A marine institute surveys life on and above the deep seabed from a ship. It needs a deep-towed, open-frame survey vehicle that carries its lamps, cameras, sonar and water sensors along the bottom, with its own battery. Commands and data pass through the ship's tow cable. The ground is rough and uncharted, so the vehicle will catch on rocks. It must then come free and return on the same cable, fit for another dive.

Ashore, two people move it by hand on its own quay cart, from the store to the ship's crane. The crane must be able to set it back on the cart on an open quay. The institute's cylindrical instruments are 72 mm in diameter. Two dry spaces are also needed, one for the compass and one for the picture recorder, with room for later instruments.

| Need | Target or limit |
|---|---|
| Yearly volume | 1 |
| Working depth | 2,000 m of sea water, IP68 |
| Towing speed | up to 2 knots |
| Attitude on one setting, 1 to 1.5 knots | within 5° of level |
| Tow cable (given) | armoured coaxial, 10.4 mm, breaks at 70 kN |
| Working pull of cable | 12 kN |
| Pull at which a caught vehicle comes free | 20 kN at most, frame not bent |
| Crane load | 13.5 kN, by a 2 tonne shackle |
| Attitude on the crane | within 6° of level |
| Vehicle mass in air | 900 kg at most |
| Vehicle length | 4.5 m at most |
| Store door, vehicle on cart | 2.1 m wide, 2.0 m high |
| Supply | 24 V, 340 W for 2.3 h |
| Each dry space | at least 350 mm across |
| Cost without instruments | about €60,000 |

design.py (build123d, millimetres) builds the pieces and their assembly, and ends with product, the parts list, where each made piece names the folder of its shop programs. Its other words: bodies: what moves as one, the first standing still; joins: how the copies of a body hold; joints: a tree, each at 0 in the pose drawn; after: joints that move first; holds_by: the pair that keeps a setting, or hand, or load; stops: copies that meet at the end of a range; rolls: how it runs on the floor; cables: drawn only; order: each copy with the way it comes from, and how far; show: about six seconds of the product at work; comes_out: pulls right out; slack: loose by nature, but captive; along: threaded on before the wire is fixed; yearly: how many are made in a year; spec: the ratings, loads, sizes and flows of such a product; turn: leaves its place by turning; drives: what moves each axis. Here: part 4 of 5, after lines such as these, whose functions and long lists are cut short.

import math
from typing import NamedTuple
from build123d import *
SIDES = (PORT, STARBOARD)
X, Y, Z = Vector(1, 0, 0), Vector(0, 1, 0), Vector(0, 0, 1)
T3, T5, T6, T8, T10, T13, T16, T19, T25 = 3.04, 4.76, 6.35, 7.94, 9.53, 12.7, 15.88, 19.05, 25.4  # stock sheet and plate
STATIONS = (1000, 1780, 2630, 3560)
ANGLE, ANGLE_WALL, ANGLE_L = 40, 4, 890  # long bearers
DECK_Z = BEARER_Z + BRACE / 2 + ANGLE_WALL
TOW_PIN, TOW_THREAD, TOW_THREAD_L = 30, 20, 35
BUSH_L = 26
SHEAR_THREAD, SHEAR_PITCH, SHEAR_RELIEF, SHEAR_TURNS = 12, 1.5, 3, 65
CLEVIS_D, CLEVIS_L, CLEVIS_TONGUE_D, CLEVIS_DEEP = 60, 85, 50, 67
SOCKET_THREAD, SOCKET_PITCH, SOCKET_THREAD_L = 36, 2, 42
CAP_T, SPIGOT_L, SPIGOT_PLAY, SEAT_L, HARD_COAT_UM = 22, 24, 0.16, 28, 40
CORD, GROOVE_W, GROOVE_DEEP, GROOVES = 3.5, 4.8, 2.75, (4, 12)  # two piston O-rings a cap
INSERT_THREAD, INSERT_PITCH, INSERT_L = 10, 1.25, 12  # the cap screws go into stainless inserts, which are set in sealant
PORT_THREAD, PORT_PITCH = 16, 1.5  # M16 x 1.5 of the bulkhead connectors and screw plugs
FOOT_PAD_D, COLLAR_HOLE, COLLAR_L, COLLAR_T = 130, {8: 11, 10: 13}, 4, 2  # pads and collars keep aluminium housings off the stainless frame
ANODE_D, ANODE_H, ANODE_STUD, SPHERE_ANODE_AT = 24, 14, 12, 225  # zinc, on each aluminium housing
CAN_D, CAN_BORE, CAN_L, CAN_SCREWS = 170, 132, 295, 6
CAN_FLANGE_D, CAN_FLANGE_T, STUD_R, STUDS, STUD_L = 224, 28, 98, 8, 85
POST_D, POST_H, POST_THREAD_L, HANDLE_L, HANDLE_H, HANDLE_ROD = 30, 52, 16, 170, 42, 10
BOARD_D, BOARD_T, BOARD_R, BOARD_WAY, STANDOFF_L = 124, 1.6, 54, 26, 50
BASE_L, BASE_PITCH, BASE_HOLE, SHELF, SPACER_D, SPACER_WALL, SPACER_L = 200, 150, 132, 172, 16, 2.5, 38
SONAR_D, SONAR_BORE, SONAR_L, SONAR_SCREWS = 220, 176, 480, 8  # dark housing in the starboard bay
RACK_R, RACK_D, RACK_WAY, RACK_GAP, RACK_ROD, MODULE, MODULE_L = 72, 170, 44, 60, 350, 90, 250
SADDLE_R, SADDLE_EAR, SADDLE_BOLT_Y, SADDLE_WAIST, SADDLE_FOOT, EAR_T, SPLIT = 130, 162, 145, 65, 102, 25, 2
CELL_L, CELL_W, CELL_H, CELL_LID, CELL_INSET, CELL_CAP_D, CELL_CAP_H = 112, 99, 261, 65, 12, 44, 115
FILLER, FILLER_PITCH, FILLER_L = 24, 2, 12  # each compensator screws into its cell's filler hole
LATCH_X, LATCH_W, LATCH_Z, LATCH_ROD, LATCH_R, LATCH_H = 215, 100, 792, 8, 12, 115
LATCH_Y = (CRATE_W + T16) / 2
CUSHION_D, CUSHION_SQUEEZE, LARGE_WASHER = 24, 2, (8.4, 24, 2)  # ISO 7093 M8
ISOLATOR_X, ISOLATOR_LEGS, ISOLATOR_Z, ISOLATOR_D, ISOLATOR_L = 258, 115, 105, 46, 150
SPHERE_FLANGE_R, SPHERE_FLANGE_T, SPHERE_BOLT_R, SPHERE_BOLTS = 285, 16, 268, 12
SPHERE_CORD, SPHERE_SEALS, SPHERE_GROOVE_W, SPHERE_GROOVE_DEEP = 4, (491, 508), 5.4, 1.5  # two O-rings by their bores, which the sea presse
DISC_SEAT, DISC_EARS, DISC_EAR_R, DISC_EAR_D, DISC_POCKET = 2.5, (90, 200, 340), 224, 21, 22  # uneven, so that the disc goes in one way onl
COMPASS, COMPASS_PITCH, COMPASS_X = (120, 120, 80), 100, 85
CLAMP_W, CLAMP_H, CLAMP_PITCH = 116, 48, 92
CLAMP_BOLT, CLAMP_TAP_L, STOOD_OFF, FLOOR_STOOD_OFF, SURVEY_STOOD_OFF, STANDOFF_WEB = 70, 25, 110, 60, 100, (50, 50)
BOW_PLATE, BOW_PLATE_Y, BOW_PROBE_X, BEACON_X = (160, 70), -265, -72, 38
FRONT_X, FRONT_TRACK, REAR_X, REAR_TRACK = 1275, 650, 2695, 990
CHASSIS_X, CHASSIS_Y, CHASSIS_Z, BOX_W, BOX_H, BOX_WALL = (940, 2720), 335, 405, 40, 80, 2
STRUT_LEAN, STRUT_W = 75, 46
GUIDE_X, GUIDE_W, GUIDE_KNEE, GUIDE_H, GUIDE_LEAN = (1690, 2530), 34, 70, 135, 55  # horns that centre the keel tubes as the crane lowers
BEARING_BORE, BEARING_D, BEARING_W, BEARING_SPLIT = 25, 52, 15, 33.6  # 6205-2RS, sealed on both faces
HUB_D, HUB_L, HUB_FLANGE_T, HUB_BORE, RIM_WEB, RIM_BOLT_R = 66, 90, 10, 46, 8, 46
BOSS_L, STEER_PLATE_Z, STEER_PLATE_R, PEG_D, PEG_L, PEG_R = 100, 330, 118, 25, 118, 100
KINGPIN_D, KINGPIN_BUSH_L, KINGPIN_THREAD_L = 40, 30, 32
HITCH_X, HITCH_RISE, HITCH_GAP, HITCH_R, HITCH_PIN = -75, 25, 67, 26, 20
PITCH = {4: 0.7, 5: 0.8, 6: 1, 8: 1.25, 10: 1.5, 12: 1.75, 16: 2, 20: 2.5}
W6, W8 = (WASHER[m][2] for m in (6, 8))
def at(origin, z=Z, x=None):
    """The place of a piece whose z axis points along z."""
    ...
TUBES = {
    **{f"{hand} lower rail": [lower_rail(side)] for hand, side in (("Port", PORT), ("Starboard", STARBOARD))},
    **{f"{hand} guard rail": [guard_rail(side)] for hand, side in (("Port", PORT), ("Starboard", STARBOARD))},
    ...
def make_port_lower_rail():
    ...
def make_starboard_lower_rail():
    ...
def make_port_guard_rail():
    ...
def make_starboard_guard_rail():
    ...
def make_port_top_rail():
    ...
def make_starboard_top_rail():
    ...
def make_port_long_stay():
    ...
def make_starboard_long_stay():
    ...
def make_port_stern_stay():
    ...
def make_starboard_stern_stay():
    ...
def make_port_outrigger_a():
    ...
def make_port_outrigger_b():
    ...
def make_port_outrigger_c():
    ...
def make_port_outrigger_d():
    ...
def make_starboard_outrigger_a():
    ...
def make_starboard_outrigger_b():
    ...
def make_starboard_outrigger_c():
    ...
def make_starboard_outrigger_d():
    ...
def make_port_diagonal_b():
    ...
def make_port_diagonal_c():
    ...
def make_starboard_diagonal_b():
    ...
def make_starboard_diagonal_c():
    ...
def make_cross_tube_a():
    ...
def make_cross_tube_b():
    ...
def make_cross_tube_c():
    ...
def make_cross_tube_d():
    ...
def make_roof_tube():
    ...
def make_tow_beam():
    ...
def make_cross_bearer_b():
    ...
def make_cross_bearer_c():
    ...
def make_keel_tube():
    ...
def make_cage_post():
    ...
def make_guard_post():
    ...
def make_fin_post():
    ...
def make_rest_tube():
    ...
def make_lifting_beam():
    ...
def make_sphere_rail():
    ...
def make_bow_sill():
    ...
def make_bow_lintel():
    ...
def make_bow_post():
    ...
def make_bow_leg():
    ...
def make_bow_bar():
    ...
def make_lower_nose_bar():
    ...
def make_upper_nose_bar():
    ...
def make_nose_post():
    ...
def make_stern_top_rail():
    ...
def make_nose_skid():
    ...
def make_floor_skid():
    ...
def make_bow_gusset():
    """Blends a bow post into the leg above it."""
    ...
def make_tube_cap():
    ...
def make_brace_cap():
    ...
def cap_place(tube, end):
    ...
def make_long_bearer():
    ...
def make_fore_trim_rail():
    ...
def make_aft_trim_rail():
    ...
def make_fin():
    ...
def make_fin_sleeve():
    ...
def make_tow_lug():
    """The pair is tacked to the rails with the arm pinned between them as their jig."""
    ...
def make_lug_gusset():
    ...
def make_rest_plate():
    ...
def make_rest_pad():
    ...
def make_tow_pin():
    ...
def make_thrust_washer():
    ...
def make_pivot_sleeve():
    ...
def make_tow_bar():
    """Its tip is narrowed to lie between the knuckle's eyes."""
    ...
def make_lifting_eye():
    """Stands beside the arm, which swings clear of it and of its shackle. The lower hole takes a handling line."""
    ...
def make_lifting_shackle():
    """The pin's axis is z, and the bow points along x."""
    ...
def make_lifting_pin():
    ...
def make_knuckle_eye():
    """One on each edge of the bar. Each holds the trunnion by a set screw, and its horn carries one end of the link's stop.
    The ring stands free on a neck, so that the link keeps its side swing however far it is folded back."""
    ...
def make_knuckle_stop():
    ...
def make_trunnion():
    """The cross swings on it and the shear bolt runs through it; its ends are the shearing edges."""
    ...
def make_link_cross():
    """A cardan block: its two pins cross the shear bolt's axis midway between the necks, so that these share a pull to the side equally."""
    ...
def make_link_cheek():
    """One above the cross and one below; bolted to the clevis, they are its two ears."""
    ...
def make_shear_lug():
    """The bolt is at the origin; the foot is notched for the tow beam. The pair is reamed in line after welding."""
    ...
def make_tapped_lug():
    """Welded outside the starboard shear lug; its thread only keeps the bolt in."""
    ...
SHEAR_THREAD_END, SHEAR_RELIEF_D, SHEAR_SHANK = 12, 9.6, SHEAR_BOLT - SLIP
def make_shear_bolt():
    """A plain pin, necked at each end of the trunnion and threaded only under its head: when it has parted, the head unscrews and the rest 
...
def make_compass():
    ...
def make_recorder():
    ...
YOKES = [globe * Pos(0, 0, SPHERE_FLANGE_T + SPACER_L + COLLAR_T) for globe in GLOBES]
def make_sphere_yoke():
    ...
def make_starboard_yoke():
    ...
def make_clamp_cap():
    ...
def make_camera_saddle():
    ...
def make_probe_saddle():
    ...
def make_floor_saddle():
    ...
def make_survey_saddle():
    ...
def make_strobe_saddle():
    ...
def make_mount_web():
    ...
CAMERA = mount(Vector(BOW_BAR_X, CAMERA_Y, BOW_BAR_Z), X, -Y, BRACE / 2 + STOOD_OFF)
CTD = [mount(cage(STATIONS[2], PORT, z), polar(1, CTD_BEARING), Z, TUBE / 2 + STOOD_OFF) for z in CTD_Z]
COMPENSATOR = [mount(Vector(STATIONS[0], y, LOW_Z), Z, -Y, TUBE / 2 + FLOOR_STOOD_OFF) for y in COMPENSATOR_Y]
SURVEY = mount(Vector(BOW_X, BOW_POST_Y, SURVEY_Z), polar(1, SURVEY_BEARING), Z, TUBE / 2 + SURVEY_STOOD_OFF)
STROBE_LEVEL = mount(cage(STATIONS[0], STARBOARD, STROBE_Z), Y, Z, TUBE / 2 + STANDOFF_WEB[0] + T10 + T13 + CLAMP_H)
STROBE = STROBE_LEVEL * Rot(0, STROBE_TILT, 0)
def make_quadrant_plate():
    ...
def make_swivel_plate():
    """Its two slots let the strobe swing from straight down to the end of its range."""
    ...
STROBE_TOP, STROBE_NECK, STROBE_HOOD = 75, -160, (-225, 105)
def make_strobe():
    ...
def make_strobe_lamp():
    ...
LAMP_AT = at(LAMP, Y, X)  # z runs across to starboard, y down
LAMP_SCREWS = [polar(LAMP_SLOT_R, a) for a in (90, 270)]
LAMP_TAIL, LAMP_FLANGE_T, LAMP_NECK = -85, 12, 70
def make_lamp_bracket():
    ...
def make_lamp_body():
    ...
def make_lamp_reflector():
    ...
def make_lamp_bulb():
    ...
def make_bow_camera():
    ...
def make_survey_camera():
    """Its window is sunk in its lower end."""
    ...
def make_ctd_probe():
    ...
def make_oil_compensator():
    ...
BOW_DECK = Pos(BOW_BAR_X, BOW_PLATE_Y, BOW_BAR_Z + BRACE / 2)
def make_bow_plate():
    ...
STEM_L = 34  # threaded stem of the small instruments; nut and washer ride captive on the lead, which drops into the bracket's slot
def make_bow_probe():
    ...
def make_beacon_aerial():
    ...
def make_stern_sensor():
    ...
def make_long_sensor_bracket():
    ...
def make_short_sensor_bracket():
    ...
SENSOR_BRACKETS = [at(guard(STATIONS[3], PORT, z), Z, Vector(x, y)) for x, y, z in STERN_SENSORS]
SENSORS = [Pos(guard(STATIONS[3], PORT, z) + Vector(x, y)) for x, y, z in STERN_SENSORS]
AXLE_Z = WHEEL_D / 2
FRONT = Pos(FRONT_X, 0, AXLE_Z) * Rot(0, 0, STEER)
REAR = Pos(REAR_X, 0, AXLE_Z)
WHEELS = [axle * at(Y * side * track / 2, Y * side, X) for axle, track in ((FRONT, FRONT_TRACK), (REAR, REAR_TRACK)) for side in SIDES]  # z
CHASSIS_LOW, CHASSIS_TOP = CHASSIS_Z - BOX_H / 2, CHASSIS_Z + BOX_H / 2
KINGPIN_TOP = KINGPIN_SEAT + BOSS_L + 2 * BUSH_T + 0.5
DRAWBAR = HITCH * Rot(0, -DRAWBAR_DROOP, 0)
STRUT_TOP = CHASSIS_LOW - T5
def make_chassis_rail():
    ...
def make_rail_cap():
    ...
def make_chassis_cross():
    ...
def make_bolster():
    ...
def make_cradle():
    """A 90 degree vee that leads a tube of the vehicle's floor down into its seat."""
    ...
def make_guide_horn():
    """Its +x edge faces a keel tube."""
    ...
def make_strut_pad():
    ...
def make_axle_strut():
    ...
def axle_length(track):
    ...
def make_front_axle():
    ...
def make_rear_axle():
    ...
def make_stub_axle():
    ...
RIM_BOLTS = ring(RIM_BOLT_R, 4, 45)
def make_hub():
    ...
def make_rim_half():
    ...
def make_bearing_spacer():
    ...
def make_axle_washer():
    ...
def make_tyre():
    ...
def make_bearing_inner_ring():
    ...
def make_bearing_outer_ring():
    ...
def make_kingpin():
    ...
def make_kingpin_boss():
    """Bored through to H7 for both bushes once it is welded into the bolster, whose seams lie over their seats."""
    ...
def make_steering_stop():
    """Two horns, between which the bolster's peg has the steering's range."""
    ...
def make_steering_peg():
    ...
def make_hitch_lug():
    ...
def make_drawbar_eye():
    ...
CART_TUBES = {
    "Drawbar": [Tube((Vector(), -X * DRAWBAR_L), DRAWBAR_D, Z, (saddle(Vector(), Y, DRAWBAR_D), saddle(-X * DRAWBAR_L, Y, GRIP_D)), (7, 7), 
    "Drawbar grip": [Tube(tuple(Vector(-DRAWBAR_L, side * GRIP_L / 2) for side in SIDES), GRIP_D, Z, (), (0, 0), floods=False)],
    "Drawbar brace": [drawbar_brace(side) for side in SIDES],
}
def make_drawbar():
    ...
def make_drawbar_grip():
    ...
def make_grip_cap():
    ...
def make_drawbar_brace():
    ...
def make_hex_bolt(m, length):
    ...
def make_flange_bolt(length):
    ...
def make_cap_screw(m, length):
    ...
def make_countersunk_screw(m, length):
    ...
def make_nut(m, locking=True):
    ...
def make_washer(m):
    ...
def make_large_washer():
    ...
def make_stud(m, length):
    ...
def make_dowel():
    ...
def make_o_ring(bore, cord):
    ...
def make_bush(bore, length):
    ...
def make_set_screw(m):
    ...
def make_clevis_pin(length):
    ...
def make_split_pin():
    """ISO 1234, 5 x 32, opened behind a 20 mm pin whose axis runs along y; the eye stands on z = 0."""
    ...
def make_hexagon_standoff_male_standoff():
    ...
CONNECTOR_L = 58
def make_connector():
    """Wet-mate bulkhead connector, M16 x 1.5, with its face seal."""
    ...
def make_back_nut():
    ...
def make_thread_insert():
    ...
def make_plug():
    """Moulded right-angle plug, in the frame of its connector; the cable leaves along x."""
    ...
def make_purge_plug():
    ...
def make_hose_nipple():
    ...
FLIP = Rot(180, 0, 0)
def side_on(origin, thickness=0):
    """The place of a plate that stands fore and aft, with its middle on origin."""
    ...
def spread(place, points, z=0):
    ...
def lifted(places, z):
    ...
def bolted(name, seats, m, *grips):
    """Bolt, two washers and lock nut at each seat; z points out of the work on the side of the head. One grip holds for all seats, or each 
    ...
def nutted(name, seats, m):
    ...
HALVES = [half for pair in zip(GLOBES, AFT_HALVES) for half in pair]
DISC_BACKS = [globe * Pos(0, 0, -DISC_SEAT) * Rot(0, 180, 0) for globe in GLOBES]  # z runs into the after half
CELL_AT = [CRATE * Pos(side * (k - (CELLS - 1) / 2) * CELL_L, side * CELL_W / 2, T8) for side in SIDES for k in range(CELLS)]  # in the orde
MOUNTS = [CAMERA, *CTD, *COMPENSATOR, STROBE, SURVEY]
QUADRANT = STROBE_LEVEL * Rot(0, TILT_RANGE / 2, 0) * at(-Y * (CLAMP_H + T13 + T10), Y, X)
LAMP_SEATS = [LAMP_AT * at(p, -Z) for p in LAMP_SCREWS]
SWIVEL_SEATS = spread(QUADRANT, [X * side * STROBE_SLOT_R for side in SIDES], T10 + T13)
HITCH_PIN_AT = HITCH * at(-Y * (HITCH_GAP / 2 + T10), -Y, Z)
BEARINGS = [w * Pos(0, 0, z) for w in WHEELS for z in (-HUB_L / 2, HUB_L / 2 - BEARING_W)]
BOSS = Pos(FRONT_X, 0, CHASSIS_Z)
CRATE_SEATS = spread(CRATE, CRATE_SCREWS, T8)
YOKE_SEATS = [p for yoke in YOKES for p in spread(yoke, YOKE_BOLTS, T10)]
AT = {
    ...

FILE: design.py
    "Crate hook": [CRATE * side_on((0, side * LATCH_Y, LATCH_Z - DECK_Z), T16) for side in SIDES],
    "Crate screw": CRATE_SEATS,
    **nutted("Crate", [p * FLIP for p in lifted(CRATE_SEATS, -T8 - ANGLE_WALL)], 8),
    "Cell": CELL_AT,
    "Cell compensator": lifted(CELL_AT, CELL_H + CELL_LID),
    "Hold-down": [HOLD],
    "Latch bolt": [CRATE * side_on(p + Z * (LATCH_Z - DECK_Z)) for p in LATCHES],
    "Latch sleeve": spread(CRATE, LATCH_LEGS, SLEEVE_FOOT),
    "Latch cushion": spread(HOLD, LATCH_LEGS, T25),
    "Latch washer": spread(CRATE, LATCH_LEGS, SLEEVE_FOOT + LATCH_SLEEVE_L),
    "Latch nut": spread(CRATE, LATCH_LEGS, SLEEVE_FOOT + LATCH_SLEEVE_L + LARGE_WASHER[2]),
    "Isolator": [HOLD * Pos(ISOLATOR_X, -LATCH_Y, T25)],
    "Isolator washer": [p * FLIP for p in spread(HOLD, ISOLATOR_FEET)],
    "Isolator screw": [p * FLIP for p in spread(HOLD, ISOLATOR_FEET, -W6)],
    # spheres
    "Hemisphere": HALVES,
    "Sphere seal": GLOBES,
    "Outer sphere seal": GLOBES,
    "Sphere disc": lifted(GLOBES, -DISC_SEAT),
    "Disc screw": [p for globe in GLOBES for p in spread(globe, DISC_SCREWS, T5 - DISC_SEAT - 0.2)],
    "Compass shelf": [LEDGE],
    **bolted("Shelf", [p * FLIP for p in spread(GLOBES[0], LEDGE_BOLTS, -DISC_SEAT - T5)], 6, 2 * T5),
    "Compass": [LEDGE * Pos(COMPASS_X, 0, T5)],
    "Compass screw": [p * FLIP for p in spread(LEDGE * Pos(COMPASS_X, 0, 0), COMPASS_SCREWS)],
    "Recorder": DISC_BACKS[1:],
    "Recorder screw": spread(GLOBES[1], COMPASS_SCREWS, T5 - DISC_SEAT),
    **bolted("Flange", [p for globe in GLOBES for p in spread(globe, SPHERE_BOLT_RING, SPHERE_FLANGE_T)], 8, 2 * SPHERE_FLANGE_T),
    "Sphere yoke": YOKES[:1],
    "Starboard yoke": YOKES[1:],
    "Yoke collar": YOKE_SEATS + [p * FLIP for p in lifted(YOKE_SEATS, -T10)],
    **bolted("Yoke", lifted(YOKE_SEATS, COLLAR_T), 10, T10 + 2 * COLLAR_T + SPACER_L + 2 * SPHERE_FLANGE_T),
    # instruments
    **{f"{name} saddle": [m * Rot(0, 0, 180) * Pos(0, 0, -T16 / 2) for m in mounts] for name, mounts in (("Camera", [CAMERA]), ("Probe", CTD), ("Floor", COMPENSATOR), ("Survey", [SURVEY]), ("Strobe", [STROBE]))},
    "Clamp cap": lifted(MOUNTS, -T25 / 2),
    "Clamp bolt": [m * at(Vector(side * CLAMP_PITCH / 2, CLAMP_H), Y) for m in MOUNTS for side in SIDES],
    "Mount web": [STROBE_LEVEL * at((-T16 / 2, -STANDOFF_WEB[0] / 2 - T10 - T13 - CLAMP_H, 0), X, Y)],
    "Quadrant plate": [QUADRANT],
    "Swivel dowel": [QUADRANT],
    "Swivel plate": [STROBE * at(-Y * (CLAMP_H + T13), Y, X)],
    "Swivel washer": SWIVEL_SEATS,
    "Swivel screw": lifted(SWIVEL_SEATS, W8),
    "Strobe": [STROBE],
    "Strobe lamp": [STROBE * at(Z * (STROBE_NECK - 6), -Z)],
    "Lamp bracket": [LAMP_AT],
    "Lamp body": [LAMP_AT],
    "Lamp reflector": [LAMP_AT],
    "Lamp bulb": [LAMP_AT * Pos(0, 0, LAMP_NECK)],
    "Lamp washer": LAMP_SEATS,
    "Lamp screw": lifted(LAMP_SEATS, W6),
    "Bow camera": [CAMERA],
    "Survey camera": [SURVEY],
    "CTD probe": CTD[:1],
    "Oil compensator": COMPENSATOR[:1],
    "Bow plate": [BOW_DECK],
    "Bow probe": [BOW_DECK * Pos(BOW_PROBE_X, 0, T6)],
    "Beacon aerial": [BOW_DECK * Pos(BEACON_X, 0, T6)],
    **nutted("Aerial", [BOW_DECK * Pos(BEACON_X, 0, 0) * FLIP], 10),
    "Long sensor bracket": SENSOR_BRACKETS[:1],
    "Short sensor bracket": SENSOR_BRACKETS[1:],
    "Depth gauge": [SENSORS[0] * FLIP],
    "Altimeter": [SENSORS[1] * FLIP],
    **nutted("Stem", [BOW_DECK * Pos(BOW_PROBE_X, 0, 0) * FLIP, *lifted(SENSORS, T10)], 16),
    # cart
    "Chassis rail": [Pos(sum(CHASSIS_X) / 2, side * CHASSIS_Y, CHASSIS_Z) for side in SIDES],
    "Rail cap": [at((x, side * CHASSIS_Y, CHASSIS_Z), X * end, Y) for x, end in zip(CHASSIS_X, SIDES) for side in SIDES],
    "Grip cap": [DRAWBAR * cap_place(CART_TUBES["Drawbar grip"][0], end) for end in (0, 1)],
    "Chassis cross": [Pos(STATIONS[2], 0, CHASSIS_Z) * Rot(0, 0, 90)],
    "Bolster": [BOSS * Rot(0, 0, 90)],
    "Kingpin boss": [BOSS],
    "Kingpin bush": [BOSS * at(Z * side * BOSS_L / 2, Z * side) for side in SIDES],
    "Steering peg": [Pos(FRONT_X, PEG_R, CHASSIS_TOP - PEG_L)],
    "Cradle": [side_on((x, side * CHASSIS_Y, CHASSIS_TOP), T13) for x in (STATIONS[0], STATIONS[2]) for side in SIDES],
    "Guide horn": [at((x, side * CHASSIS_Y, CHASSIS_TOP), X * side * out, Y * side * out) * Pos(0, 0, -T10 / 2) for x, out in zip(GUIDE_X, (1, -1)) for side in SIDES],
    "Strut pad": [Pos(REAR_X - STRUT_LEAN, side * CHASSIS_Y, STRUT_TOP) for side in SIDES],
    "Axle strut": [REAR * side_on(Y * side * CHASSIS_Y, T13) for side in SIDES],
    "Front axle": [FRONT * at(-Y * axle_length(FRONT_TRACK) / 2, Y, X)],
    "Rear axle": [REAR * at(-Y * axle_length(REAR_TRACK) / 2, Y, X)],
    "Stub axle": lifted(WHEELS, -HUB_L / 2),
    "Kingpin": [FRONT],
    "Steering stop": [FRONT * Pos(0, 0, STEER_PLATE_Z - AXLE_Z)],
    "Kingpin nut": [FRONT * Pos(0, 0, KINGPIN_TOP + T5)],
    "Hitch lug": [FRONT * Rot(0, HITCH_RISE, 0) * side_on(Y * side * (HITCH_GAP + T10) / 2, T10) for side in SIDES],
    "Hitch pin": [HITCH_PIN_AT],
    "Drawbar eye": [DRAWBAR * at(-Y * (HITCH_GAP - 1) / 2, Y)],
    "Hub": WHEELS,
    "Rim half": [w * turn * Pos(0, 0, HUB_FLANGE_T / 2) for w in WHEELS for turn in (FLIP, Pos())],
    "Tyre": WHEELS,
    "Bearing inner ring": BEARINGS,
    "Bearing outer ring": BEARINGS,
    "Bearing spacer": lifted(WHEELS, BEARING_W - HUB_L / 2),
    **bolted("Rim", [p for w in WHEELS for p in spread(w, RIM_BOLTS, HUB_FLANGE_T / 2 + RIM_WEB)], 8, HUB_FLANGE_T + 2 * RIM_WEB),
    "Axle washer": lifted(WHEELS, HUB_L / 2),
    "Axle nut": lifted(WHEELS, HUB_L / 2 + T6),
}


def placed(name, piece):
    return [place * piece for place in AT[name]]


if __name__ == "__main__":
    assembly = Compound(children=[
        *placed("Port lower rail", make_port_lower_rail()),  # Port lower rail
        *placed("Starboard lower rail", make_starboard_lower_rail()),  # Starboard lower rail
        *placed("Port guard rail", make_port_guard_rail()),  # Port guard rail
        *placed("Starboard guard rail", make_starboard_guard_rail()),  # Starboard guard rail
        *placed("Port top rail", make_port_top_rail()),  # Port top rail
        *placed("Starboard top rail", make_starboard_top_rail()),  # Starboard top rail
        *placed("Port long stay", make_port_long_stay()),  # Port long stay
        *placed("Starboard long stay", make_starboard_long_stay()),  # Starboard long stay
        *placed("Port stern stay", make_port_stern_stay()),  # Port stern stay
        *placed("Starboard stern stay", make_starboard_stern_stay()),  # Starboard stern stay
        *placed("Port outrigger A", make_port_outrigger_a()),  # Port outrigger A
        *placed("Port outrigger B", make_port_outrigger_b()),  # Port outrigger B
        *placed("Port outrigger C", make_port_outrigger_c()),  # Port outrigger C
        *placed("Port outrigger D", make_port_outrigger_d()),  # Port outrigger D
        *placed("Starboard outrigger A", make_starboard_outrigger_a()),  # Starboard outrigger A
        *placed("Starboard outrigger B", make_starboard_outrigger_b()),  # Starboard outrigger B
        *placed("Starboard outrigger C", make_starboard_outrigger_c()),  # Starboard outrigger C
        *placed("Starboard outrigger D", make_starboard_outrigger_d()),  # Starboard outrigger D
        *placed("Port diagonal B", make_port_diagonal_b()),  # Port diagonal B
        *placed("Port diagonal C", make_port_diagonal_c()),  # Port diagonal C

        *placed("Starboard diagonal B", make_starboard_diagonal_b()),  # Starboard diagonal B
        *placed("Starboard diagonal C", make_starboard_diagonal_c()),  # Starboard diagonal C
        *placed("Cross tube A", make_cross_tube_a()),  # Cross tube A
        *placed("Cross tube B", make_cross_tube_b()),  # Cross tube B
        *placed("Cross tube C", make_cross_tube_c()),  # Cross tube C
        *placed("Cross tube D", make_cross_tube_d()),  # Cross tube D
        *placed("Roof tube", make_roof_tube()),  # Roof tube
        *placed("Tow beam", make_tow_beam()),  # Tow beam
        *placed("Cross bearer B", make_cross_bearer_b()),  # Cross bearer B
        *placed("Cross bearer C", make_cross_bearer_c()),  # Cross bearer C
        *placed("Keel tube", make_keel_tube()),  # Keel tube
        *placed("Cage post", make_cage_post()),  # Cage post
        *placed("Guard post", make_guard_post()),  # Guard post
        *placed("Fin post", make_fin_post()),  # Fin post
        *placed("Rest tube", make_rest_tube()),  # Rest tube
        *placed("Lifting beam", make_lifting_beam()),  # Lifting beam
        *placed("Sphere rail", make_sphere_rail()),  # Sphere rail
        *placed("Bow sill", make_bow_sill()),  # Bow sill
        *placed("Bow lintel", make_bow_lintel()),  # Bow lintel
        *placed("Bow post", make_bow_post()),  # Bow post
        *placed("Bow leg", make_bow_leg()),  # Bow leg
        *placed("Bow bar", make_bow_bar()),  # Bow bar
        *placed("Lower nose bar", make_lower_nose_bar()),  # Lower nose bar
        *placed("Upper nose bar", make_upper_nose_bar()),  # Upper nose bar
        *placed("Nose post", make_nose_post()),  # Nose post
        *placed("Stern top rail", make_stern_top_rail()),  # Stern top rail
        *placed("Nose skid", make_nose_skid()),  # Nose skid
        *placed("Floor skid", make_floor_skid()),  # Floor skid
        *placed("Bow gusset", make_bow_gusset()),  # Bow gusset
        *placed("Drawbar", make_drawbar()),  # Drawbar
        *placed("Drawbar grip", make_drawbar_grip()),  # Drawbar grip
        *placed("Drawbar brace", make_drawbar_brace()),  # Drawbar brace
        *placed("Tube cap", make_tube_cap()),  # Tube cap
        *placed("Brace cap", make_brace_cap()),  # Brace cap
        *placed("Long bearer", make_long_bearer()),  # Long bearer
        *placed("Fore trim rail", make_fore_trim_rail()),  # Fore trim rail
        *placed("Aft trim rail", make_aft_trim_rail()),  # Aft trim rail
        *placed("Fin", make_fin()),  # Fin
        *placed("Fin bolt", make_hex_bolt(8, 70)),  # Fin bolt
        *placed("Fin washer", make_washer(8)),  # Fin washer
        *placed("Fin nut", make_nut(8)),  # Fin nut
        *placed("Fin sleeve", make_fin_sleeve()),  # Fin sleeve
        *placed("Tow lug", make_tow_lug()),  # Tow lug
        *placed("Lug gusset", make_lug_gusset()),  # Lug gusset
        *placed("Rest plate", make_rest_plate()),  # Rest plate
        *placed("Rest pad", make_rest_pad()),  # Rest pad
        *placed("Tow pin", make_tow_pin()),  # Tow pin
        *placed("Thrust washer", make_thrust_washer()),  # Thrust washer
        *placed("Pivot nut", make_nut(20, locking=False)),  # Pivot nut
        *placed("Pivot sleeve", make_pivot_sleeve()),  # Pivot sleeve
        *placed("Pivot bush", make_bush(TOW_PIN, BUSH_L)),  # Pivot bush
        *placed("Tow bar", make_tow_bar()),  # Tow bar
        *placed("Lifting eye", make_lifting_eye()),  # Lifting eye
        *placed("Lifting shackle", make_lifting_shackle()),  # Lifting shackle
        *placed("Lifting pin", make_lifting_pin()),  # Lifting pin
        *placed("Tow web", make_tow_web()),  # Tow web
        *placed("Stop dog", make_stop_dog()),  # Stop dog
        *placed("Knuckle eye", make_knuckle_eye()),  # Knuckle eye
        *placed("Knuckle stop", make_knuckle_stop()),  # Knuckle stop
        *placed("Trunnion", make_trunnion()),  # Trunnion
        *placed("Trunnion screw", make_set_screw(6)),  # Trunnion screw
        *placed("Shear lug", make_shear_lug()),  # Shear lug
        *placed("Tapped lug", make_tapped_lug()),  # Tapped lug
        *placed("Shear bolt", make_shear_bolt()),  # Shear bolt
        *placed("Link cheek", make_link_cheek()),  # Link cheek
        *placed("Link cross", make_link_cross()),  # Link cross
        *placed("Link bolt", make_hex_bolt(10, 80)),  # Link bolt
        *placed("Link washer", make_washer(10)),  # Link washer
        *placed("Link nut", make_nut(10)),  # Link nut
        *placed("Clevis", make_clevis()),  # Clevis
        *placed("Socket screw", make_set_screw(8)),  # Socket screw
        *placed("Cable socket", make_cable_socket()),  # Cable socket
        *placed("Socket cone", make_socket_cone()),  # Socket cone
        *placed("Bend restrictor", make_bend_restrictor()),  # Bend restrictor
        *placed("Cable coupling", make_cable_coupling()),  # Cable coupling
        *placed("Coupling strap", make_coupling_strap()),  # Coupling strap
        *placed("Pin washer", make_washer(20)),  # Pin washer
        *placed("Split pin", make_split_pin()),  # Split pin
        *placed("Electronics barrel", make_electronics_barrel()),  # Electronics barrel
        *placed("Head cap", make_head_cap()),  # Head cap
        *placed("Foot cap", make_foot_cap()),  # Foot cap
        *placed("Small cap seal", make_o_ring(CAN_BORE - 6, CORD)),  # Small cap seal
        *placed("Large cap seal", make_o_ring(SONAR_BORE - 6, CORD)),  # Large cap seal
        *placed("Cap screw", make_cap_screw(6, 30)),  # Cap screw
        *placed("Thread insert", make_thread_insert()),  # Thread insert
        *placed("Head stud", make_stud(12, STUD_L)),  # Head stud
        *placed("Head washer", make_washer(12)),  # Head washer
        *placed("Head nut", make_nut(12)),  # Head nut
        *placed("Handle post", make_handle_post()),  # Handle post
        *placed("Handle", make_handle()),  # Handle
        *placed("Connector", make_connector()),  # Connector
        *placed("Back nut", make_back_nut()),  # Back nut
        *placed("Plug", make_plug()),  # Plug
        *placed("Purge plug", make_purge_plug()),  # Purge plug
        *placed("Anode", make_anode()),  # Anode
        *placed("Hose nipple", make_hose_nipple()),  # Hose nipple
        *placed("Standoff", make_hexagon_standoff_male_standoff()),  # Standoff
        *placed("Relay board", make_relay_board()),  # Relay board
        *placed("Power board", make_power_board()),  # Power board
        *placed("Command board", make_command_board()),  # Command board
        *placed("Chassis disc", make_chassis_disc()),  # Chassis disc
        *placed("Cable modem", make_cable_modem()),  # Cable modem
        *placed("Chassis screw", make_cap_screw(4, 10)),  # Chassis screw
        *placed("Leak probe", make_leak_probe()),  # Leak probe
        *placed("Stool", make_stool()),  # Stool
        *placed("Base plate", make_base_plate()),  # Base plate
        *placed("Base shelf", make_base_shelf()),  # Base shelf
        *placed("Base top", make_base_top()),  # Base top
        *placed("Baffle", make_baffle()),  # Baffle
        *placed("Spacer", make_spacer()),  # Spacer
        *placed("Base bolt", make_hex_bolt(10, 160)),  # Base bolt
        *placed("Base washer", make_washer(10)),  # Base washer
        *placed("Base nut", make_nut(10)),  # Base nut
        *placed("Insulating pad", make_insulating_pad()),  # Insulating pad
        *placed("Foot collar", make_insulating_collar(8)),  # Foot collar
        *placed("Foot screw", make_cap_screw(8, 25)),  # Foot screw
        *placed("Echo sounder", make_echo_sounder()),  # Echo sounder
        *placed("Sounder screw", make_cap_screw(6, 16)),  # Sounder screw
        *placed("Sonar barrel", make_sonar_barrel()),  # Sonar barrel
        *placed("Sonar cap", make_sonar_cap()),  # Sonar cap
        *placed("Blind cap", make_blind_cap()),  # Blind cap
        *placed("Rack rod", make_stud(8, RACK_ROD)),  # Rack rod
        *placed("Rack spacer", make_rack_spacer()),  # Rack spacer
        *placed("Rack disc", make_rack_disc()),  # Rack disc
        *placed("Sonar transceiver", make_sonar_transceiver()),  # Sonar transceiver
        *placed("Rack washer", make_washer(8)),  # Rack washer
        *placed("Rack nut", make_nut(8)),  # Rack nut
        *placed("Sonar saddle", make_sonar_saddle()),  # Sonar saddle
        *placed("Sonar strap", make_sonar_strap()),  # Sonar strap
        *placed("Saddle bolt", make_hex_bolt(8, 45)),  # Saddle bolt
        *placed("Saddle washer", make_washer(8)),  # Saddle washer
        *placed("Saddle nut", make_nut(8)),  # Saddle nut
        *placed("Strap bolt", make_flange_bolt(2 * EAR_T)),  # Strap bolt
        *placed("Junction shelf", make_junction_shelf()),  # Junction shelf
        *placed("Junction barrel", make_junction_barrel()),  # Junction barrel
        *placed("Junction lid", make_junction_lid()),  # Junction lid
        *placed("Junction board", make_junction_board()),  # Junction board
        *placed("Board screw", make_cap_screw(4, 8)),  # Board screw
        *placed("Trim weight", make_trim_weight()),  # Trim weight
        *placed("Weight bolt", make_hex_bolt(8, 100)),  # Weight bolt
        *placed("Weight washer", make_washer(8)),  # Weight washer
        *placed("Weight nut", make_nut(8)),  # Weight nut
        *placed("Frame anode", make_frame_anode()),  # Frame anode
        *placed("Anode bolt", make_hex_bolt(8, 45)),  # Anode bolt
        *placed("Anode washer", make_washer(8)),  # Anode washer
        *placed("Anode nut", make_nut(8)),  # Anode nut
        *placed("Crate floor", make_crate_floor()),  # Crate floor
        *placed("Crate wall", make_crate_wall()),  # Crate wall
        *placed("Crate hook", make_crate_hook()),  # Crate hook
        *placed("Crate screw", make_countersunk_screw(8, 25)),  # Crate screw
        *placed("Crate washer", make_washer(8)),  # Crate washer
        *placed("Crate nut", make_nut(8)),  # Crate nut
        *placed("Cell", make_cell()),  # Cell
        *placed("Cell compensator", make_cell_compensator()),  # Cell compensator
        *placed("Hold-down", make_hold_down()),  # Hold-down
        *placed("Latch bolt", make_latch_bolt()),  # Latch bolt
        *placed("Latch sleeve", make_latch_sleeve()),  # Latch sleeve
        *placed("Latch cushion", make_latch_cushion()),  # Latch cushion
        *placed("Latch washer", make_large_washer()),  # Latch washer
        *placed("Latch nut", make_nut(8)),  # Latch nut
        *placed("Isolator", make_isolator()),  # Isolator
        *placed("Isolator washer", make_washer(6)),  # Isolator washer
        *placed("Isolator screw", make_cap_screw(6, 35)),  # Isolator screw
        *placed("Hemisphere", make_hemisphere()),  # Hemisphere
        *placed("Sphere seal", make_o_ring(SPHERE_SEALS[0], SPHERE_CORD)),  # Sphere seal
        *placed("Outer sphere seal", make_o_ring(SPHERE_SEALS[1], SPHERE_CORD)),  # Outer sphere seal
        *placed("Sphere disc", make_sphere_disc()),  # Sphere disc
        *placed("Disc screw", make_countersunk_screw(5, 16)),  # Disc screw
        *placed("Compass shelf", make_compass_shelf()),  # Compass shelf
        *placed("Shelf bolt", make_hex_bolt(6, 25)),  # Shelf bolt
        *placed("Shelf washer", make_washer(6)),  # Shelf washer
        *placed("Shelf nut", make_nut(6)),  # Shelf nut
        *placed("Compass", make_compass()),  # Compass
        *placed("Compass screw", make_cap_screw(6, 16)),  # Compass screw
        *placed("Recorder", make_recorder()),  # Recorder
        *placed("Recorder screw", make_cap_screw(6, 16)),  # Recorder screw
        *placed("Flange bolt", make_hex_bolt(8, 50)),  # Flange bolt
        *placed("Flange washer", make_washer(8)),  # Flange washer
        *placed("Flange nut", make_nut(8)),  # Flange nut
        *placed("Sphere yoke", make_sphere_yoke()),  # Sphere yoke
        *placed("Starboard yoke", make_starboard_yoke()),  # Starboard yoke
        *placed("Yoke collar", make_insulating_collar(10)),  # Yoke collar
        *placed("Yoke bolt", make_hex_bolt(10, 110)),  # Yoke bolt
        *placed("Yoke washer", make_washer(10)),  # Yoke washer
        *placed("Yoke nut", make_nut(10)),  # Yoke nut
        *placed("Camera saddle", make_camera_saddle()),  # Camera saddle
        *placed("Probe saddle", make_probe_saddle()),  # Probe saddle
        *placed("Floor saddle", make_floor_saddle()),  # Floor saddle
        *placed("Survey saddle", make_survey_saddle()),  # Survey saddle
        *placed("Strobe saddle", make_strobe_saddle()),  # Strobe saddle
        *placed("Clamp cap", make_clamp_cap()),  # Clamp cap
        *placed("Clamp bolt", make_flange_bolt(CLAMP_BOLT)),  # Clamp bolt
        *placed("Mount web", make_mount_web()),  # Mount web
        *placed("Quadrant plate", make_quadrant_plate()),  # Quadrant plate
        *placed("Swivel dowel", make_dowel()),  # Swivel dowel
        *placed("Swivel plate", make_swivel_plate()),  # Swivel plate
        *placed("Swivel washer", make_washer(8)),  # Swivel washer
        *placed("Swivel screw", make_cap_screw(8, 25)),  # Swivel screw
        *placed("Strobe", make_strobe()),  # Strobe
        *placed("Strobe lamp", make_strobe_lamp()),  # Strobe lamp
        *placed("Lamp bracket", make_lamp_bracket()),  # Lamp bracket
        *placed("Lamp body", make_lamp_body()),  # Lamp body
        *placed("Lamp reflector", make_lamp_reflector()),  # Lamp reflector
        *placed("Lamp bulb", make_lamp_bulb()),  # Lamp bulb
        *placed("Lamp washer", make_washer(6)),  # Lamp washer
        *placed("Lamp screw", make_cap_screw(6, 20)),  # Lamp screw
        *placed("Bow camera", make_bow_camera()),  # Bow camera
        *placed("Survey camera", make_survey_camera()),  # Survey camera
        *placed("CTD probe", make_ctd_probe()),  # CTD probe
        *placed("Oil compensator", make_oil_compensator()),  # Oil compensator
        *placed("Bow plate", make_bow_plate()),  # Bow plate
        *placed("Bow probe", make_bow_probe()),  # Bow probe
        *placed("Beacon aerial", make_beacon_aerial()),  # Beacon aerial
        *placed("Aerial washer", make_washer(10)),  # Aerial washer
        *placed("Aerial nut", make_nut(10)),  # Aerial nut
        *placed("Long sensor bracket", make_long_sensor_bracket()),  # Long sensor bracket
        *placed("Short sensor bracket", make_short_sensor_bracket()),  # Short sensor bracket
        *placed("Depth gauge", make_stern_sensor()),  # Depth gauge
        *placed("Altimeter", make_stern_sensor()),  # Altimeter
        *placed("Stem washer", make_washer(16)),  # Stem washer
        *placed("Stem nut", make_nut(16)),  # Stem nut
        *placed("Chassis rail", make_chassis_rail()),  # Chassis rail
        *placed("Rail cap", make_rail_cap()),  # Rail cap
        *placed("Grip cap", make_grip_cap()),  # Grip cap
        *placed("Chassis cross", make_chassis_cross()),  # Chassis cross
        *placed("Bolster", make_bolster()),  # Bolster
        *placed("Kingpin boss", make_kingpin_boss()),  # Kingpin boss
        *placed("Kingpin bush", make_bush(KINGPIN_D, KINGPIN_BUSH_L)),  # Kingpin bush
        *placed("Steering peg", make_steering_peg()),  # Steering peg
        *placed("Cradle", make_cradle()),  # Cradle
        *placed("Guide horn", make_guide_horn()),  # Guide horn
        *placed("Strut pad", make_strut_pad()),  # Strut pad
        *placed("Axle strut", make_axle_strut()),  # Axle strut
        *placed("Front axle", make_front_axle()),  # Front axle
        *placed("Rear axle", make_rear_axle()),  # Rear axle
        *placed("Stub axle", make_stub_axle()),  # Stub axle
        *placed("Kingpin", make_kingpin()),  # Kingpin
        *placed("Steering stop", make_steering_stop()),  # Steering stop
        *placed("Kingpin nut", make_nut(20)),  # Kingpin nut
        *placed("Hitch lug", make_hitch_lug()),  # Hitch lug
        *placed("Hitch pin", make_clevis_pin(100)),  # Hitch pin
        *placed("Drawbar eye", make_drawbar_eye()),  # Drawbar eye
        *placed("Hub", make_hub()),  # Hub
        *placed("Rim half", make_rim_half()),  # Rim half
        *placed("Tyre", make_tyre()),  # Tyre
        *placed("Bearing inner ring", make_bearing_inner_ring()),  # Bearing inner ring
        *placed("Bearing outer ring", make_bearing_outer_ring()),  # Bearing outer ring
        *placed("Bearing spacer", make_bearing_spacer()),  # Bearing spacer
        *placed("Rim bolt", make_cap_screw(8, 40)),  # Rim bolt
        *placed("Rim washer", make_washer(8)),  # Rim washer
        *placed("Rim nut", make_nut(8)),  # Rim nut
        *placed("Axle washer", make_axle_washer()),  # Axle washer
        *placed("Axle nut", make_nut(16)),  # Axle nut
    ])


# ================================================================ Product


def copies(name, *numbers):
    return [f"{name}-{k}" for k in numbers or range(1, len(AT[name]) + 1)]


def every(*names):
    return [c for name in names for c in copies(name)]


def span(name, first, count):
    return copies(name, *range(first, first + count))


def place_of(copy):
    name, _, number = copy.rpartition("-")
    return AT[name][int(number) - 1]


def made(material, finish, *names, **more):
    return {n: {"folder": n.lower().replace(" ", "_").replace("-", "_"), "material": material, "finish": finish, **more} for n in names}


def standard(size, *names, finish="stainless steel", **more):
    return {n: {"bought": size, "finish": finish, **more} for n in names}


def unit(name, sold_as, material, finish, grams, *threads, **more):
    return {name: {"bought": sold_as, "material": material, "finish": finish, "grams": grams, **({"threads": list(threads)} if threads else {}), **more}}


def thread(male, m, start, length, way=Z, pitch=None):
    return {"male": male, "d": m, "pitch": pitch or PITCH[m], "from": Vector(start), "to": Vector(start) + way * length}


STAINLESS, STEEL, ALUMINIUM, SHEET, ACETAL, BRONZE = "stainless steel 316", "structural steel S355", "aluminium 6061-T6", "aluminium 5052-H32", "acetal (POM)", "phosphor bronze"
DUPLEX = "stainless steel 2205"
FRAME_GREY, CREAM, CART_PAINT = "stainless steel", "#e9e0cf paint", "#33262b paint"
CELL = "oil-compensated lead-acid cell 2 V 125 Ah with potted terminals"
LAMP_UNIT = "deep-sea halogen lamp 24 V 250 W with dome reflector"  # the water cools it; on deck it is lit only for a moment, as a check
STROBE_UNIT = "deep-sea strobe 24 V 100 J with hood"
SHACKLE_UNIT = "bow shackle 13 mm with 16 mm screw pin, 2 tonnes working load, stainless"

PIECES = {
    **made(STAINLESS, FRAME_GREY, *TUBES, "Tube cap", "Brace cap", "Bow gusset", "Long bearer", "Fore trim rail", "Aft trim rail", "Tow lug", "Lug gusset", "Rest plate", "Junction shelf", "Sphere yoke", "Starboard yoke", "Camera saddle", "Probe saddle", "Floor saddle", "Survey saddle", "Strobe saddle", "Mount web", "Quadrant plate",
           "Lamp bracket", "Bow plate", "Long sensor bracket", "Short sensor bracket", "Tow pin", "Thrust washer", "Pivot sleeve", "Stop dog", "Handle", "Spacer", "Rack spacer", "Swivel plate",
           "Base plate", "Base shelf", "Base top", "Baffle", "Tow bar", "Tow web", "Knuckle eye", "Knuckle stop", "Link cheek", "Shear lug", "Fin sleeve", "Latch bolt", "Latch sleeve", "Lifting eye", "Trunnion", "Socket cone"),
    **made(DUPLEX, FRAME_GREY, "Lower nose bar", "Cross tube A", "Shear lug", "Lifting beam", "Rest tube"),  # what a snag or the crane loads most; these replace their entries above
    **made(STAINLESS, FRAME_GREY, "Tapped lug", threads=[thread(False, SHEAR_THREAD, (0, 0, 0), T13, pitch=SHEAR_PITCH)]),
    **made(BRONZE, "bronze", "Shear bolt", threads=[thread(True, SHEAR_THREAD, Z * SHEAR_RELIEF, SHEAR_THREAD_END - SHEAR_RELIEF, pitch=SHEAR_PITCH)]),
    **made(BRONZE, "bronze", "Link cross"),
    **made(STAINLESS, FRAME_GREY, "Clevis", threads=[thread(True, SOCKET_THREAD, Z * (CLEVIS_L + 4), SOCKET_THREAD_L - 4, pitch=SOCKET_PITCH)]),
    **made(STAINLESS, FRAME_GREY, "Cable socket", threads=[thread(False, SOCKET_THREAD, (0, 0, 0), SOCKET_THREAD_L + 4, pitch=SOCKET_PITCH)]),
    **made(STAINLESS, FRAME_GREY, "Handle post", threads=[thread(True, 12, -Z * 3, POST_THREAD_L - 3, -Z)]),
    **made(STAINLESS, "#463a48 paint", "Stool"),
    **made(ALUMINIUM, CREAM, "Electronics barrel", "Foot cap"),
    **made(ALUMINIUM, "aluminium", "Head cap", threads=[thread(False, 12, Z * CAP_T, POST_THREAD_L + 3, -Z)]),
    **made(ALUMINIUM, "#2b2730 paint", "Sonar barrel", "Sonar cap", "Blind cap", "Junction barrel", "Junction lid"),
    **made(SHEET, "aluminium", "Chassis disc", "Rack disc", "Sphere disc", "Compass shelf"),
    **made(SHEET, "white paint", "Fin"),
    **made(SHEET, "#e3cdbf paint", "Crate floor", "Crate wall", "Crate hook"),
    **made("aluminium A356", "#8e8c88 paint", "Hemisphere"),  # heat-treated to T6, vacuum-impregnated and proof-tested at 250 bar outside the shop
    **made(ACETAL, "#e3d5c8 plastic", "Hold-down"),
    **made(ACETAL, "dark grey plastic", "Sonar saddle", "Sonar strap", "Clamp cap", "Insulating pad"),
    **made("rubber CR", "black rubber", "Rest pad", "Coupling strap", "Latch cushion"),
    **made("FR4", "green", "Relay board", "Power board", "Command board", "Junction board"),
    **made(STEEL, CART_PAINT, "Chassis rail", "Rail cap", "Chassis cross", "Bolster", "Kingpin boss", "Steering peg", "Cradle", "Guide horn", "Axle strut", "Front axle", "Rear axle", "Stub axle", "Kingpin", "Steering stop",
           "Hitch lug"),
    **made(ALUMINIUM, CART_PAINT, "Hub"),
    **made(STEEL, "#6b4a48 paint", "Drawbar", "Drawbar grip", "Grip cap", "Drawbar brace", "Drawbar eye"),
    **made(ALUMINIUM, "#6f6268 paint", "Rim half"),
    **made(STEEL, "zinc steel", "Bearing spacer", "Axle washer"),
    **made(STEEL, CART_PAINT, "Strut pad"),
    # Stainless screws are A4-70. Those without a lock nut, and the shear bolt, have a nylon patch on the thread, which is not drawn
    **standard("ISO7040 M10", "Base nut", "Yoke nut", "Aerial nut", "Link nut"),
    **standard("ISO7040 M12", "Head nut"),
    **standard("ISO7040 M16", "Stem nut"),
    **standard("ISO7040 M16", "Axle nut", finish="zinc steel"),
    **standard("ISO7040 M20", "Kingpin nut", finish="zinc steel"),
    **standard("ISO7040 M6", "Shelf nut"),
    **standard("ISO7040 M8", "Fin nut", "Saddle nut", "Weight nut", "Flange nut", "Rack nut", "Crate nut", "Anode nut", "Latch nut"),
    **standard("ISO7040 M8", "Rim nut", finish="zinc steel"),
    **standard("ISO10642 M5x16", "Disc screw"),
    **standard("ISO10642 M8x25", "Crate screw"),
    **standard("ISO2338 12x20", "Swivel dowel"),
    **standard("ISO4017 M10x110", "Yoke bolt"),
    **standard("ISO4017 M10x160", "Base bolt"),
    **standard("ISO4017 M10x80", "Link bolt"),
    **standard("ISO4017 M6x25", "Shelf bolt"),
    **standard("ISO4017 M8x100", "Weight bolt"),
    **standard("ISO4017 M8x45", "Saddle bolt", "Anode bolt"),
    **standard("ISO4017 M8x50", "Flange bolt"),
    **standard("ISO4017 M8x70", "Fin bolt"),
    **standard("ISO4026 M6x12", "Trunnion screw"),
    **standard("ISO4026 M8x12", "Socket screw"),
    **standard("ISO4032 M20", "Pivot nut"),
    **standard("ISO4035 M16x1.5", "Back nut"),
    **standard("ISO4762 M4x10", "Chassis screw"),
    **standard("ISO4762 M4x8", "Board screw"),
    **standard("ISO4762 M6x16", "Sounder screw", "Compass screw", "Recorder screw"),
    **standard("ISO4762 M6x20", "Lamp screw"),
    **standard("ISO4762 M6x30", "Cap screw"),
    **standard("ISO4762 M6x35", "Isolator screw"),
    **standard("ISO4762 M8x25", "Swivel screw", "Foot screw"),
    **standard("ISO4762 M8x40", "Rim bolt", finish="zinc steel"),
    **standard("ISO7089 M10", "Base washer", "Yoke washer", "Aerial washer", "Link washer"),
    **standard("ISO7089 M12", "Head washer"),
    **standard("ISO7089 M16", "Stem washer"),
    **standard("ISO7089 M20", "Pin washer"),
    **standard("ISO7089 M6", "Lamp washer", "Isolator washer", "Shelf washer"),
    **standard("ISO7089 M8", "Fin washer", "Saddle washer", "Weight washer", "Flange washer", "Rack washer", "Crate washer", "Swivel washer", "Anode washer"),
    **standard("ISO7089 M8", "Rim washer", finish="zinc steel"),
    **standard("ROD M12x85", "Head stud"),
    **standard("ROD M8x350", "Rack rod"),
    **standard(f"ORING {CAN_BORE - 6}x{CORD}", "Small cap seal", finish="black rubber", material="rubber NBR"),
    **standard(f"ORING {SONAR_BORE - 6}x{CORD}", "Large cap seal", finish="black rubber", material="rubber NBR"),
    **standard(f"ORING {SPHERE_SEALS[0]}x{SPHERE_CORD}", "Sphere seal", finish="black rubber", material="rubber NBR"),
    **standard(f"ORING {SPHERE_SEALS[1]}x{SPHERE_CORD}", "Outer sphere seal", finish="black rubber", material="rubber NBR"),
    **standard("BEARING 6205-2RS", "Bearing inner ring", "Bearing outer ring", finish="steel"),
    **unit("Pivot bush", "flanged plain bush 30 x 34 x 26, flange 42, plastic", "filled pa6 with solid lubricant", "dark grey plastic", 9),
    **unit("Kingpin bush", "flanged plain bush 40 x 44 x 30, flange 52, plastic", "filled pa6 with solid lubricant", "dark grey plastic", 13),
    **unit("Foot collar", "insulating shoulder washer M8, 10.8 x 4, flange 18 x 2, glass epoxy", "phenolic laminate", "#8a8a5c plastic", 1),
    **unit("Yoke collar", "insulating shoulder washer M10, 12.8 x 4, flange 22 x 2, glass epoxy", "phenolic laminate", "#8a8a5c plastic", 1.4),
    **unit("Frame anode", "bolt-on zinc hull anode 200 x 70 x 25, 1,900 Ah", "zinc", "zinc", 2450),
    **unit("Anode", "zinc button anode 24 x 14 with M8 stud", "zinc", "zinc", 48, thread(True, 8, (0, 0, 0), ANODE_STUD, -Z)),
    **unit("Lifting shackle", SHACKLE_UNIT, STAINLESS, "stainless steel", 250),
    **unit("Lifting pin", SHACKLE_UNIT, STAINLESS, "stainless steel", 110),
    **unit("Hitch pin", "clevis pin ISO2341 B 20 x 100, 5 mm cross hole, zinc-plated", "free-cutting steel", "zinc steel", 271),
    **unit("Split pin", "opened split pin ISO1234 5 x 32, in 20 mm pin, stainless", STAINLESS, "stainless steel", 6, set=True),
    **unit("Strap bolt", "hex flange bolt DIN 6921 M8 x 50, stainless A4", STAINLESS, "stainless steel", 29, thread(True, 8, -Z * 22, 2 * EAR_T - 22, -Z)),
    **unit("Clamp bolt", "hex flange bolt DIN 6921 M8 x 70, stainless A4", STAINLESS, "stainless steel", 37, thread(True, 8, -Z * 42, CLAMP_BOLT - 42, -Z)),
    **unit("Latch washer", "large washer ISO7093 M8, 24 x 2, stainless A4", STAINLESS, "stainless steel", 6.3),
    **unit("Standoff", "male-female hexagon standoff M4 x 50 + 8, 7 across flats, brass", "brass", "brass", 18, thread(True, 4, -Z * 1.05, 6.95, -Z), thread(False, 4, Z * STANDOFF_L, 8, -Z)),
    **unit("Connector", "wet-mate bulkhead connector M16 x 1.5, long shank, with face O-ring, 2 to 8 contacts, 60 V 20 A", STAINLESS, "stainless steel", 105, thread(True, PORT_THREAD, (0, 0, 0), CONNECTOR_L, -Z, PORT_PITCH)),
    **unit("Thread insert", "solid thread insert M6, M10 x 1.25 outside, 12 long, stainless with dry-film lubricant", STAINLESS, "stainless steel", 4,
           thread(True, INSERT_THREAD, (0, 0, 0), INSERT_L, -Z, INSERT_PITCH), thread(False, 6, (0, 0, 0), INSERT_L, -Z)),
    **unit("Plug", "keyed right-angle wet-mate plug, moulded neoprene, 60 V 20 A", "rubber", "black rubber", 45),
    **unit("Purge plug", "screw plug M16 x 1.5 with O-ring, hexagon socket 8", STAINLESS, "stainless steel", 24, thread(True, PORT_THREAD, (0, 0, 0), 12, -Z, PORT_PITCH)),
    **unit("Hose nipple", "hose nipple M16 x 1.5 with O-ring, for 10 mm hose", STAINLESS, "stainless steel", 45, thread(True, PORT_THREAD, (0, 0, 0), 12, -Z, PORT_PITCH)),
    **unit("Bend restrictor", "moulded bend restrictor for 10.4 mm armoured cable, 430 long", "rubber", "black rubber", 400),
    **unit("Cable coupling", "in-line wet-mate coaxial connector, mated pair", "bronze", "#b98a7d plastic", 700),
    **unit("Cable modem", "coaxial cable modem and multiplexer module 448 kbit/s, with a UART and an RS-485 port, 12 V 2 W", "aluminium", "aluminium", 90, *(thread(False, 4, p - Y * MODEM_Y, 9) for p in MODEM_SCREWS)),
    **unit("Leak probe", "leak probe with sponge electrode", "ABS", "white plastic", 4),
    **unit("Sonar transceiver", "sonar transceiver module 120 kHz, 24 V 30 W", "aluminium", "aluminium", 3000),
    **unit("Echo sounder", "potted echo sounder transducer 120 kHz", "polyurethane", "#b5303c plastic", 4500),
    **unit("Trim weight", "lead trim weight 16 kg", "lead", "dark grey paint", 16000),
    **unit("Cell", CELL, "hard rubber case", "#8a7f80 plastic", 8700, thread(False, FILLER, Z * (CELL_H + CELL_LID), FILLER_L + 4, -Z, FILLER_PITCH)),
    **unit("Cell compensator", CELL, "hard rubber case", "black rubber", 200, thread(True, FILLER, (0, 0, 0), FILLER_L, -Z, FILLER_PITCH)),
    **unit("Isolator", "pressure-proof battery isolating plug with 16 A time-lag fuse, 24 V", STAINLESS, "stainless steel", 1300, *(thread(False, 6, X * side * ISOLATOR_LEGS / 2, 14) for side in SIDES)),
    **unit("Compass", "compass with pitch and roll sensor and leak input, 12 V 2 W", "aluminium", "dark grey paint", 1500, *(thread(False, 6, p, 14) for p in COMPASS_SCREWS)),
    **unit("Recorder", "solid-state picture recorder 32 GB with two 4 Mbit/s camera ports and leak input, 24 V 6 W", "aluminium", "dark grey paint", 1200, *(thread(False, 6, p, 14) for p in COMPASS_SCREWS)),
    **unit("Strobe", STROBE_UNIT, "aluminium", "#777b78 paint", 3200),
    **unit("Strobe lamp", STROBE_UNIT, "glass", "clear", 150),
    **unit("Lamp body", LAMP_UNIT, STAINLESS, "stainless steel", 1100, *(thread(False, 6, p + Z * T10, LAMP_FLANGE_T) for p in LAMP_SCREWS)),
    **unit("Lamp reflector", LAMP_UNIT, "aluminium", "aluminium", 300),
    **unit("Lamp bulb", LAMP_UNIT, "glass", "clear", 90),
    **unit("Bow camera", "underwater plankton camera with flash head, 24 V 12 W", "titanium", "#77727a paint", 2600),
    **unit("Survey camera", "deep-sea still camera with strobe sync output, 24 V 5 W", "titanium", "#2c2733 paint", 1800),
    **unit("CTD probe", "CTD probe with inductive cell and acoustic transponder, 12 V 3 W", "titanium", "#9a9497 paint", 4200),
    **unit("Oil compensator", "spring-loaded oil compensator 1 litre, 0.2 to 0.55 bar", "acetal", "#2c2733 plastic", 2800),
    **unit("Bow probe", "fluorometer probe, 12 V 1 W, M16 stem", "titanium", "stainless steel", 450, thread(True, 16, (0, 0, 0), STEM_L, -Z)),
    **unit("Beacon aerial", "self-powered recovery beacon aerial, M10 stem", STAINLESS, "stainless steel", 150, thread(True, 10, (0, 0, 0), STEM_L - 10, -Z)),
    **unit("Depth gauge", "depth gauge 250 bar, 12 V 0.3 W, M16 stem", "bronze", "#a8524c paint", 600, thread(True, 16, (0, 0, 0), STEM_L, -Z)),
    **unit("Altimeter", "acoustic altimeter 200 kHz, 12 V 2 W, M16 stem", "bronze", "#5c3038 paint", 600, thread(True, 16, (0, 0, 0), STEM_L, -Z)),
    **unit("Tyre", "foam-filled tyre 350 x 160 for a two-part rim, 400 kg", "rubber", "black rubber", 6500),
}


def joined(how, ones, others):
    """Pairs the two lists copy by copy; a single copy on either side goes with all of the other."""
    count = max(len(ones), len(others))
    return [[a, b, how] for a, b in zip(ones * (count // len(ones)), others * (count // len(others)))]


def welds(ones, *mates):
    return [pair for others in mates for pair in joined("weld", ones, others)]


ROOF_CROSS = ["Roof tube-1", "Tow beam-1", "Cross tube C-2", "Rest tube-1", "Cross tube D-2"]


def side_welds(n, hand):
    """The TIG welds of one side of the frame."""
    keel, top, stern, lower, rail = copies("Keel tube", n), [f"{hand} top rail-1"], copies("Stern top rail", n), [f"{hand} lower rail-1"], [f"{hand} guard rail-1"]
    posts, guards = span("Cage post", 5 * n - 4, 5), span("Guard post", 2 * n - 1, 2) + span("Fin post", 2 * n - 1, 2)
    bearers = [f"Cross bearer {k}-{n}" for k in "BC"]
    return [
        *welds([f"Cross tube {k}-1" for k in "ABCD"], keel),
        *welds(["Bow lintel-1"] + ROOF_CROSS, top * 5 + stern),
        *welds(posts, keel, top * 3 + stern + top),
        *welds(stern, top, copies("Tube cap", 8 + n)),
        *welds([f"{hand} outrigger {k}-1" for k in "ABCD"], keel, lower),
        *welds(guards, lower, rail),
        *welds(span("Fin sleeve", 4 * n - 3, 4), rail * 2 + guards[2:]),
        *welds([f"{hand} diagonal {k}-1" for k in "BC"], top, rail),
        *welds(bearers, posts[1:3], guards[1:3]),
        *welds(span("Long bearer", 2 * n - 1, 2), bearers[:1], bearers[1:]),
        *welds([f"{hand} long stay-1"], posts[4:], copies("Bow post", n)),
        *welds([f"{hand} stern stay-1"], posts[3:4], rail),
        *welds(copies("Bow post", n), ["Bow sill-1"], ["Bow lintel-1"]),
        *welds(copies("Bow gusset", n), copies("Bow post", n), copies("Bow leg", n)),
        *welds(copies("Bow leg", n), ["Bow lintel-1"], ["Bow bar-1"]),
        *welds(lower, ["Bow sill-1"], ["Lower nose bar-1"]),
        *welds(top, ["Upper nose bar-1"], copies("Tow lug", n)),
        *welds(copies("Nose post", n), ["Lower nose bar-1"], ["Upper nose bar-1"], rail),
        *welds(copies("Lug gusset", n), copies("Tow lug", n), ["Cross tube C-2"]),
        *welds(keel, ["Junction shelf-1"], span("Tube cap", 3 + 2 * n, 2)),
    ]


JOINS = [
    *side_welds(1, "Port"),
    *side_welds(2, "Starboard"),
    *welds(["Port lower rail-1", "Port guard rail-1"], ["Starboard lower rail-1", "Starboard guard rail-1"]),
    *welds(span("Tube cap", 1, 4), ["Lower nose bar-1"] * 2 + ["Upper nose bar-1"] * 2),
    *welds(["Bow bar-1"], every("Brace cap"), ["Bow plate-1"], ["Camera saddle-1"]),
    *welds(["Sphere rail-1"], copies("Cage post", 3, 4)),
    *welds(["Sphere rail-2"], copies("Cage post", 8, 9)),
    *welds(every("Sphere yoke", "Starboard yoke"), every("Sphere rail"), every("Port guard rail", "Starboard guard rail")),
    *welds(["Lifting beam-1"], every("Tow beam", "Rest tube", "Lifting eye")),
    *welds(every("Nose skid", "Floor skid"), ["Bow sill-1"], ["Lower nose bar-1", "Cross tube A-1"]),
    *welds(every("Fore trim rail"), ["Starboard outrigger A-1"], ["Starboard outrigger B-1"]),
    *welds(every("Aft trim rail"), ["Starboard outrigger C-1"], ["Starboard outrigger D-1"]),
    *welds(["Stool-1"], ["Bow sill-1", "Port outrigger A-1"]),
    *welds(["Rest plate-1", "Lamp bracket-1"], ["Rest tube-1", "Lower nose bar-1"]),
    *welds(every("Probe saddle", "Mount web"), copies("Cage post", 3, 3, 6)),
    *welds(["Mount web-1", "Strobe saddle-1"], ["Quadrant plate-1", "Swivel plate-1"]),
    *welds(every("Floor saddle", "Survey saddle"), ["Cross tube A-1"] * 2 + ["Bow post-2"]),
    *welds(every("Long sensor bracket", "Short sensor bracket"), ["Fin post-2"]),
    *welds(["Pivot sleeve-1"], every("Tow bar", "Tow web", "Stop dog")),
    *welds(["Tow bar-1", "Handle-1", "Baffle-1"], ["Tow web-1", "Handle post-1", "Base plate-1"]),
    *welds(every("Knuckle eye"), ["Tow bar-1"], ["Knuckle stop-1"]),
    *welds(every("Shear lug"), ["Tow beam-1"]),
    *welds(["Tapped lug-1"], ["Shear lug-2"]),
    *welds(every("Crate wall"), ["Crate floor-1"]),
    *welds(["Crate wall-1"], ["Crate wall-2"]),
    *welds(every("Crate hook"), every("Crate wall")),
    # the cart is MIG welded
    *welds(every("Chassis rail"), ["Chassis cross-1"], ["Bolster-1"], every("Strut pad"), copies("Rail cap", 1, 2), copies("Rail cap", 3, 4)),
    *welds(every("Strut pad"), every("Axle strut")),
    *welds(every("Chassis rail"), every("Cradle", "Guide horn")),
    *welds(["Bolster-1"], ["Kingpin boss-1", "Steering peg-1"]),
    *welds(["Rear axle-1"], every("Axle strut") + copies("Stub axle", 3, 4)),
    *welds(["Front axle-1"], every("Kingpin", "Hitch lug") + copies("Stub axle", 1, 2)),
    *welds(["Kingpin-1"], ["Steering stop-1"]),
    *welds(["Drawbar-1"], every("Drawbar eye", "Drawbar grip", "Drawbar brace")),
    *welds(["Drawbar grip-1"], every("Drawbar brace", "Grip cap")),
    *joined("rests", ["Cross tube A-1"] * 2 + every("Port outrigger C", "Starboard outrigger C"), every("Cradle")),
    *joined("press", every("Pivot bush", "Kingpin bush"), ["Pivot sleeve-1"] * 2 + ["Kingpin boss-1"] * 2),
    *joined("press", every("Coupling strap"), ["Cable coupling-1"]),
    *joined("press", every("Coupling strap"), ["Bend restrictor-1"]),
    *joined("glue", ["Socket cone-1"], ["Cable socket-1"]),  # bedded in the potting resin
    *joined("press", every("Bearing outer ring"), [c for c in every("Hub") for _ in SIDES]),

    *joined("press", ["Swivel dowel-1", "Bend restrictor-1"], ["Quadrant plate-1", "Cable socket-1"]),
    *joined("press", every("Plug"), every("Connector")),  # pushed on; each also has a locking sleeve, which is not drawn
    *joined("glue", every("Rest pad", "Leak probe"), every("Rest plate", "Foot cap", "Sphere disc")),
    *joined("clamp", every("Sonar strap"), ["Sonar barrel-1"]),
